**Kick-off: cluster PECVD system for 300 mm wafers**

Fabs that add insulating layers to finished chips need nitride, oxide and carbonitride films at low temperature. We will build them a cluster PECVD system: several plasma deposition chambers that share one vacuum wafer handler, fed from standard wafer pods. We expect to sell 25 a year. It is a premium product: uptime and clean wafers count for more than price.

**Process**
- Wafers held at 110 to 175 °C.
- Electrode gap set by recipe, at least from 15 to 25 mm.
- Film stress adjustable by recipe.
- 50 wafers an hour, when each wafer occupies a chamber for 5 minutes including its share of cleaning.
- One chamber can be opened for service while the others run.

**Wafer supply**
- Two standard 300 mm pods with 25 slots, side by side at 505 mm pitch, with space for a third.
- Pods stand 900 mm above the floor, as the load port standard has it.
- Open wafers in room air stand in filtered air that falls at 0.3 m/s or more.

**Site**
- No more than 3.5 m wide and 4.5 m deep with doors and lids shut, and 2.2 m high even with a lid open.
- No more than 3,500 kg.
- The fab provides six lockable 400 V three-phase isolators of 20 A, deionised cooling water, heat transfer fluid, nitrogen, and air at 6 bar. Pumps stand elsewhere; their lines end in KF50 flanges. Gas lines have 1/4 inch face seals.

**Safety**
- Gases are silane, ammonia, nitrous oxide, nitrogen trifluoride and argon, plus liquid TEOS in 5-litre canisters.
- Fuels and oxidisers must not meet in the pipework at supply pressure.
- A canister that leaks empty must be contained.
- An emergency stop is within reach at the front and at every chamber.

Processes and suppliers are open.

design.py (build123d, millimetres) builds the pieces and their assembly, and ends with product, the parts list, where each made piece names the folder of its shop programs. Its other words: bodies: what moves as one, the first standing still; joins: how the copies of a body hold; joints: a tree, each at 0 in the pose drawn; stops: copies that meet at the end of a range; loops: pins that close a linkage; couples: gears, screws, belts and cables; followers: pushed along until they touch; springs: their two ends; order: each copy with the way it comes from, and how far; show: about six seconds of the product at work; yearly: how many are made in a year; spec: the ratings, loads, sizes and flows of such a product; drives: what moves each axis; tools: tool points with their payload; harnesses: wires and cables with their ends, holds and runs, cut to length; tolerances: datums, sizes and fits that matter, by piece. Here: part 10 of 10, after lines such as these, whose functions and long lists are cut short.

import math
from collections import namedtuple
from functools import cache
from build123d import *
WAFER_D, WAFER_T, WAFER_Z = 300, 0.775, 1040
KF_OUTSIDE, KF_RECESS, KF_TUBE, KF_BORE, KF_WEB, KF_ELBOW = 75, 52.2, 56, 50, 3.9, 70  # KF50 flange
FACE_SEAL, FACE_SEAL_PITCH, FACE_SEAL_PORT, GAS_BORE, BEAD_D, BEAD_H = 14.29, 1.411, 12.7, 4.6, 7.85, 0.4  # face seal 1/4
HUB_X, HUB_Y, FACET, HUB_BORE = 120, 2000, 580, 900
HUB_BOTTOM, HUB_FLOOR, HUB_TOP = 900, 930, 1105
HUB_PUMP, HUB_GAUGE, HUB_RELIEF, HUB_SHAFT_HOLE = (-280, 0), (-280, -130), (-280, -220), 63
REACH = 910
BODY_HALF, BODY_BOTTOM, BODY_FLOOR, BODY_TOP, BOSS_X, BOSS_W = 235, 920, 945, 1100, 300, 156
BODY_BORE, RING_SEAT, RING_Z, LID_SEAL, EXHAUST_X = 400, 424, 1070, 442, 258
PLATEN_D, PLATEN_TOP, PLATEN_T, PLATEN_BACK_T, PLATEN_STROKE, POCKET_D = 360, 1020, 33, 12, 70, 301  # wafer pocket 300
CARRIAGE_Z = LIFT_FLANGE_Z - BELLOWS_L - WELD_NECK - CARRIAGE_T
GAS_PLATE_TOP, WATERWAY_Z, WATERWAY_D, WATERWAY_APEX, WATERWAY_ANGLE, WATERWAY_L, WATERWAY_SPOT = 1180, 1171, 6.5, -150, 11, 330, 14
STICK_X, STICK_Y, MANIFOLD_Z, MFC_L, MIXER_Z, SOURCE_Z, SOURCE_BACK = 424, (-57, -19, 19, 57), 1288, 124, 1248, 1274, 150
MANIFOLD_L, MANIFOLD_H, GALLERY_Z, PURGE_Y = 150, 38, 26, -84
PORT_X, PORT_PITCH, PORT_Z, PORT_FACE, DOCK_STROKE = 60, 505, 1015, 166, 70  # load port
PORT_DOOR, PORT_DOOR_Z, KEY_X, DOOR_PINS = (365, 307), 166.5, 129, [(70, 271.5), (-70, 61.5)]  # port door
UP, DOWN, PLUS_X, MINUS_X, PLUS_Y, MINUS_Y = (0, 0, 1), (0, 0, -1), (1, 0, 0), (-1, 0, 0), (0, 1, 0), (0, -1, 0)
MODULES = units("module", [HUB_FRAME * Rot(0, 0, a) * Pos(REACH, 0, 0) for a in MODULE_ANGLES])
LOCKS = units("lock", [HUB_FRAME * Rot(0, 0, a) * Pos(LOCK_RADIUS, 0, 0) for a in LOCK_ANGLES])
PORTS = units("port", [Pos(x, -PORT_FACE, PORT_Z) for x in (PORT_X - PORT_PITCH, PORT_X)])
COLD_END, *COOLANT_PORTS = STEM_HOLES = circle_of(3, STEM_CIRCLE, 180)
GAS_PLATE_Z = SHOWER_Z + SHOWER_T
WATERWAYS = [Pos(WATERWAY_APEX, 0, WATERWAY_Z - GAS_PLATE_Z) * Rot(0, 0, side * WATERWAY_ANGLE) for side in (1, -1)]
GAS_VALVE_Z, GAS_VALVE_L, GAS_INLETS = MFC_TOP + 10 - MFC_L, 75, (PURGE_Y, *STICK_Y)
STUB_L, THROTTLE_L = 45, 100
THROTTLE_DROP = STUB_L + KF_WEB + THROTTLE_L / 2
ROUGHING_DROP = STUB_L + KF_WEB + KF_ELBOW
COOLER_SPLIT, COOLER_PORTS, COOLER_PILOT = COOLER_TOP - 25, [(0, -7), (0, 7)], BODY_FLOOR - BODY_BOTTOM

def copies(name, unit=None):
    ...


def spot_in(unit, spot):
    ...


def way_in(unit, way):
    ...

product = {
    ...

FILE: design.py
    "spec": {
        "grams": 3100000,
        "wafer": WAFER_D, "mbar": 0.01, "range_c": [110, 175], "volts": 400, "watts": 60000,
        "hot": {copy: 200 for copy in copies("Platen heater")},
        "flows": [{"of": "coolant", "bar": 6, "bore": 4, **{end: spot_in(MODULES[0], (*port, CARRIAGE_Z + 2)) for end, port in zip(("in", "out"), COOLANT_PORTS)}},
                  {"of": "water", "bar": 6, "bore": 5, **{end: spot_in(LOCKS[0], (*port, BODY_BOTTOM + 2)) for end, port in zip(("in", "out"), COOLER_PORTS)}},
                  {"of": "water", "bar": 6, "bore": 5, **{end: spot_in(MODULES[0], (way * Pos(WATERWAY_L - 2, 0, GAS_PLATE_Z)).position) for end, way in zip(("in", "out"), WATERWAYS)}}],
        "vacuum": [*copies("Chamber body"), "Transfer body-1", "Right lock body-1", "Left lock body-1"],
        "wetted": [copy for name in ("Gas manifold", "Vapour valve", "Gas plate", "Blocker plate", "Showerhead") for copy in copies(name)],
        "meets": ["SiH4", "NH3", "N2O", "TEOS", "NF3 plasma"],
        "mates": [["Dock plate-2", "load port", spot_in(PORTS[1], (0, 0, 0)), UP],
                  ["Port door-2", "port door", spot_in(PORTS[1], (0, PORT_FACE, PORT_DOOR_Z)), MINUS_Y],
                  ["Chamber body-1", "slit 300", spot_in(MODULES[0], (FACET - REACH, 0, WAFER_Z)), way_in(MODULES[0], MINUS_X)],
                  ["Platen-1", "wafer pocket 300", spot_in(MODULES[0], (0, 0, PLATEN_TOP)), UP],
                  ["Pump stub-1", "KF50 flange", spot_in(MODULES[0], (EXHAUST_X, 0, BODY_BOTTOM - STUB_L)), DOWN],
                  ["Throttle body-1", "KF50 flange", spot_in(MODULES[0], (EXHAUST_X, 0, BODY_BOTTOM - THROTTLE_DROP - THROTTLE_L / 2)), DOWN],
                  ["Roughing valve-3", "KF50 flange", spot_in("transfer", (HUB_PUMP[0] - KF_ELBOW, HUB_PUMP[1], HUB_BOTTOM - ROUGHING_DROP)), MINUS_X],
                  ["Gas manifold-1", "face seal 1/4 female", spot_in(MODULES[0], (STICK_X, MANIFOLD_L / 2 - FACE_SEAL_PORT, MANIFOLD_Z + GALLERY_Z)), way_in(MODULES[0], PLUS_Y)],
                  ["Gas sticks-1", "face seal 1/4 female", spot_in(MODULES[0], (STICK_X, STICK_Y[0], GAS_VALVE_Z - GAS_VALVE_L + FACE_SEAL_PORT)), DOWN]],
    },
}
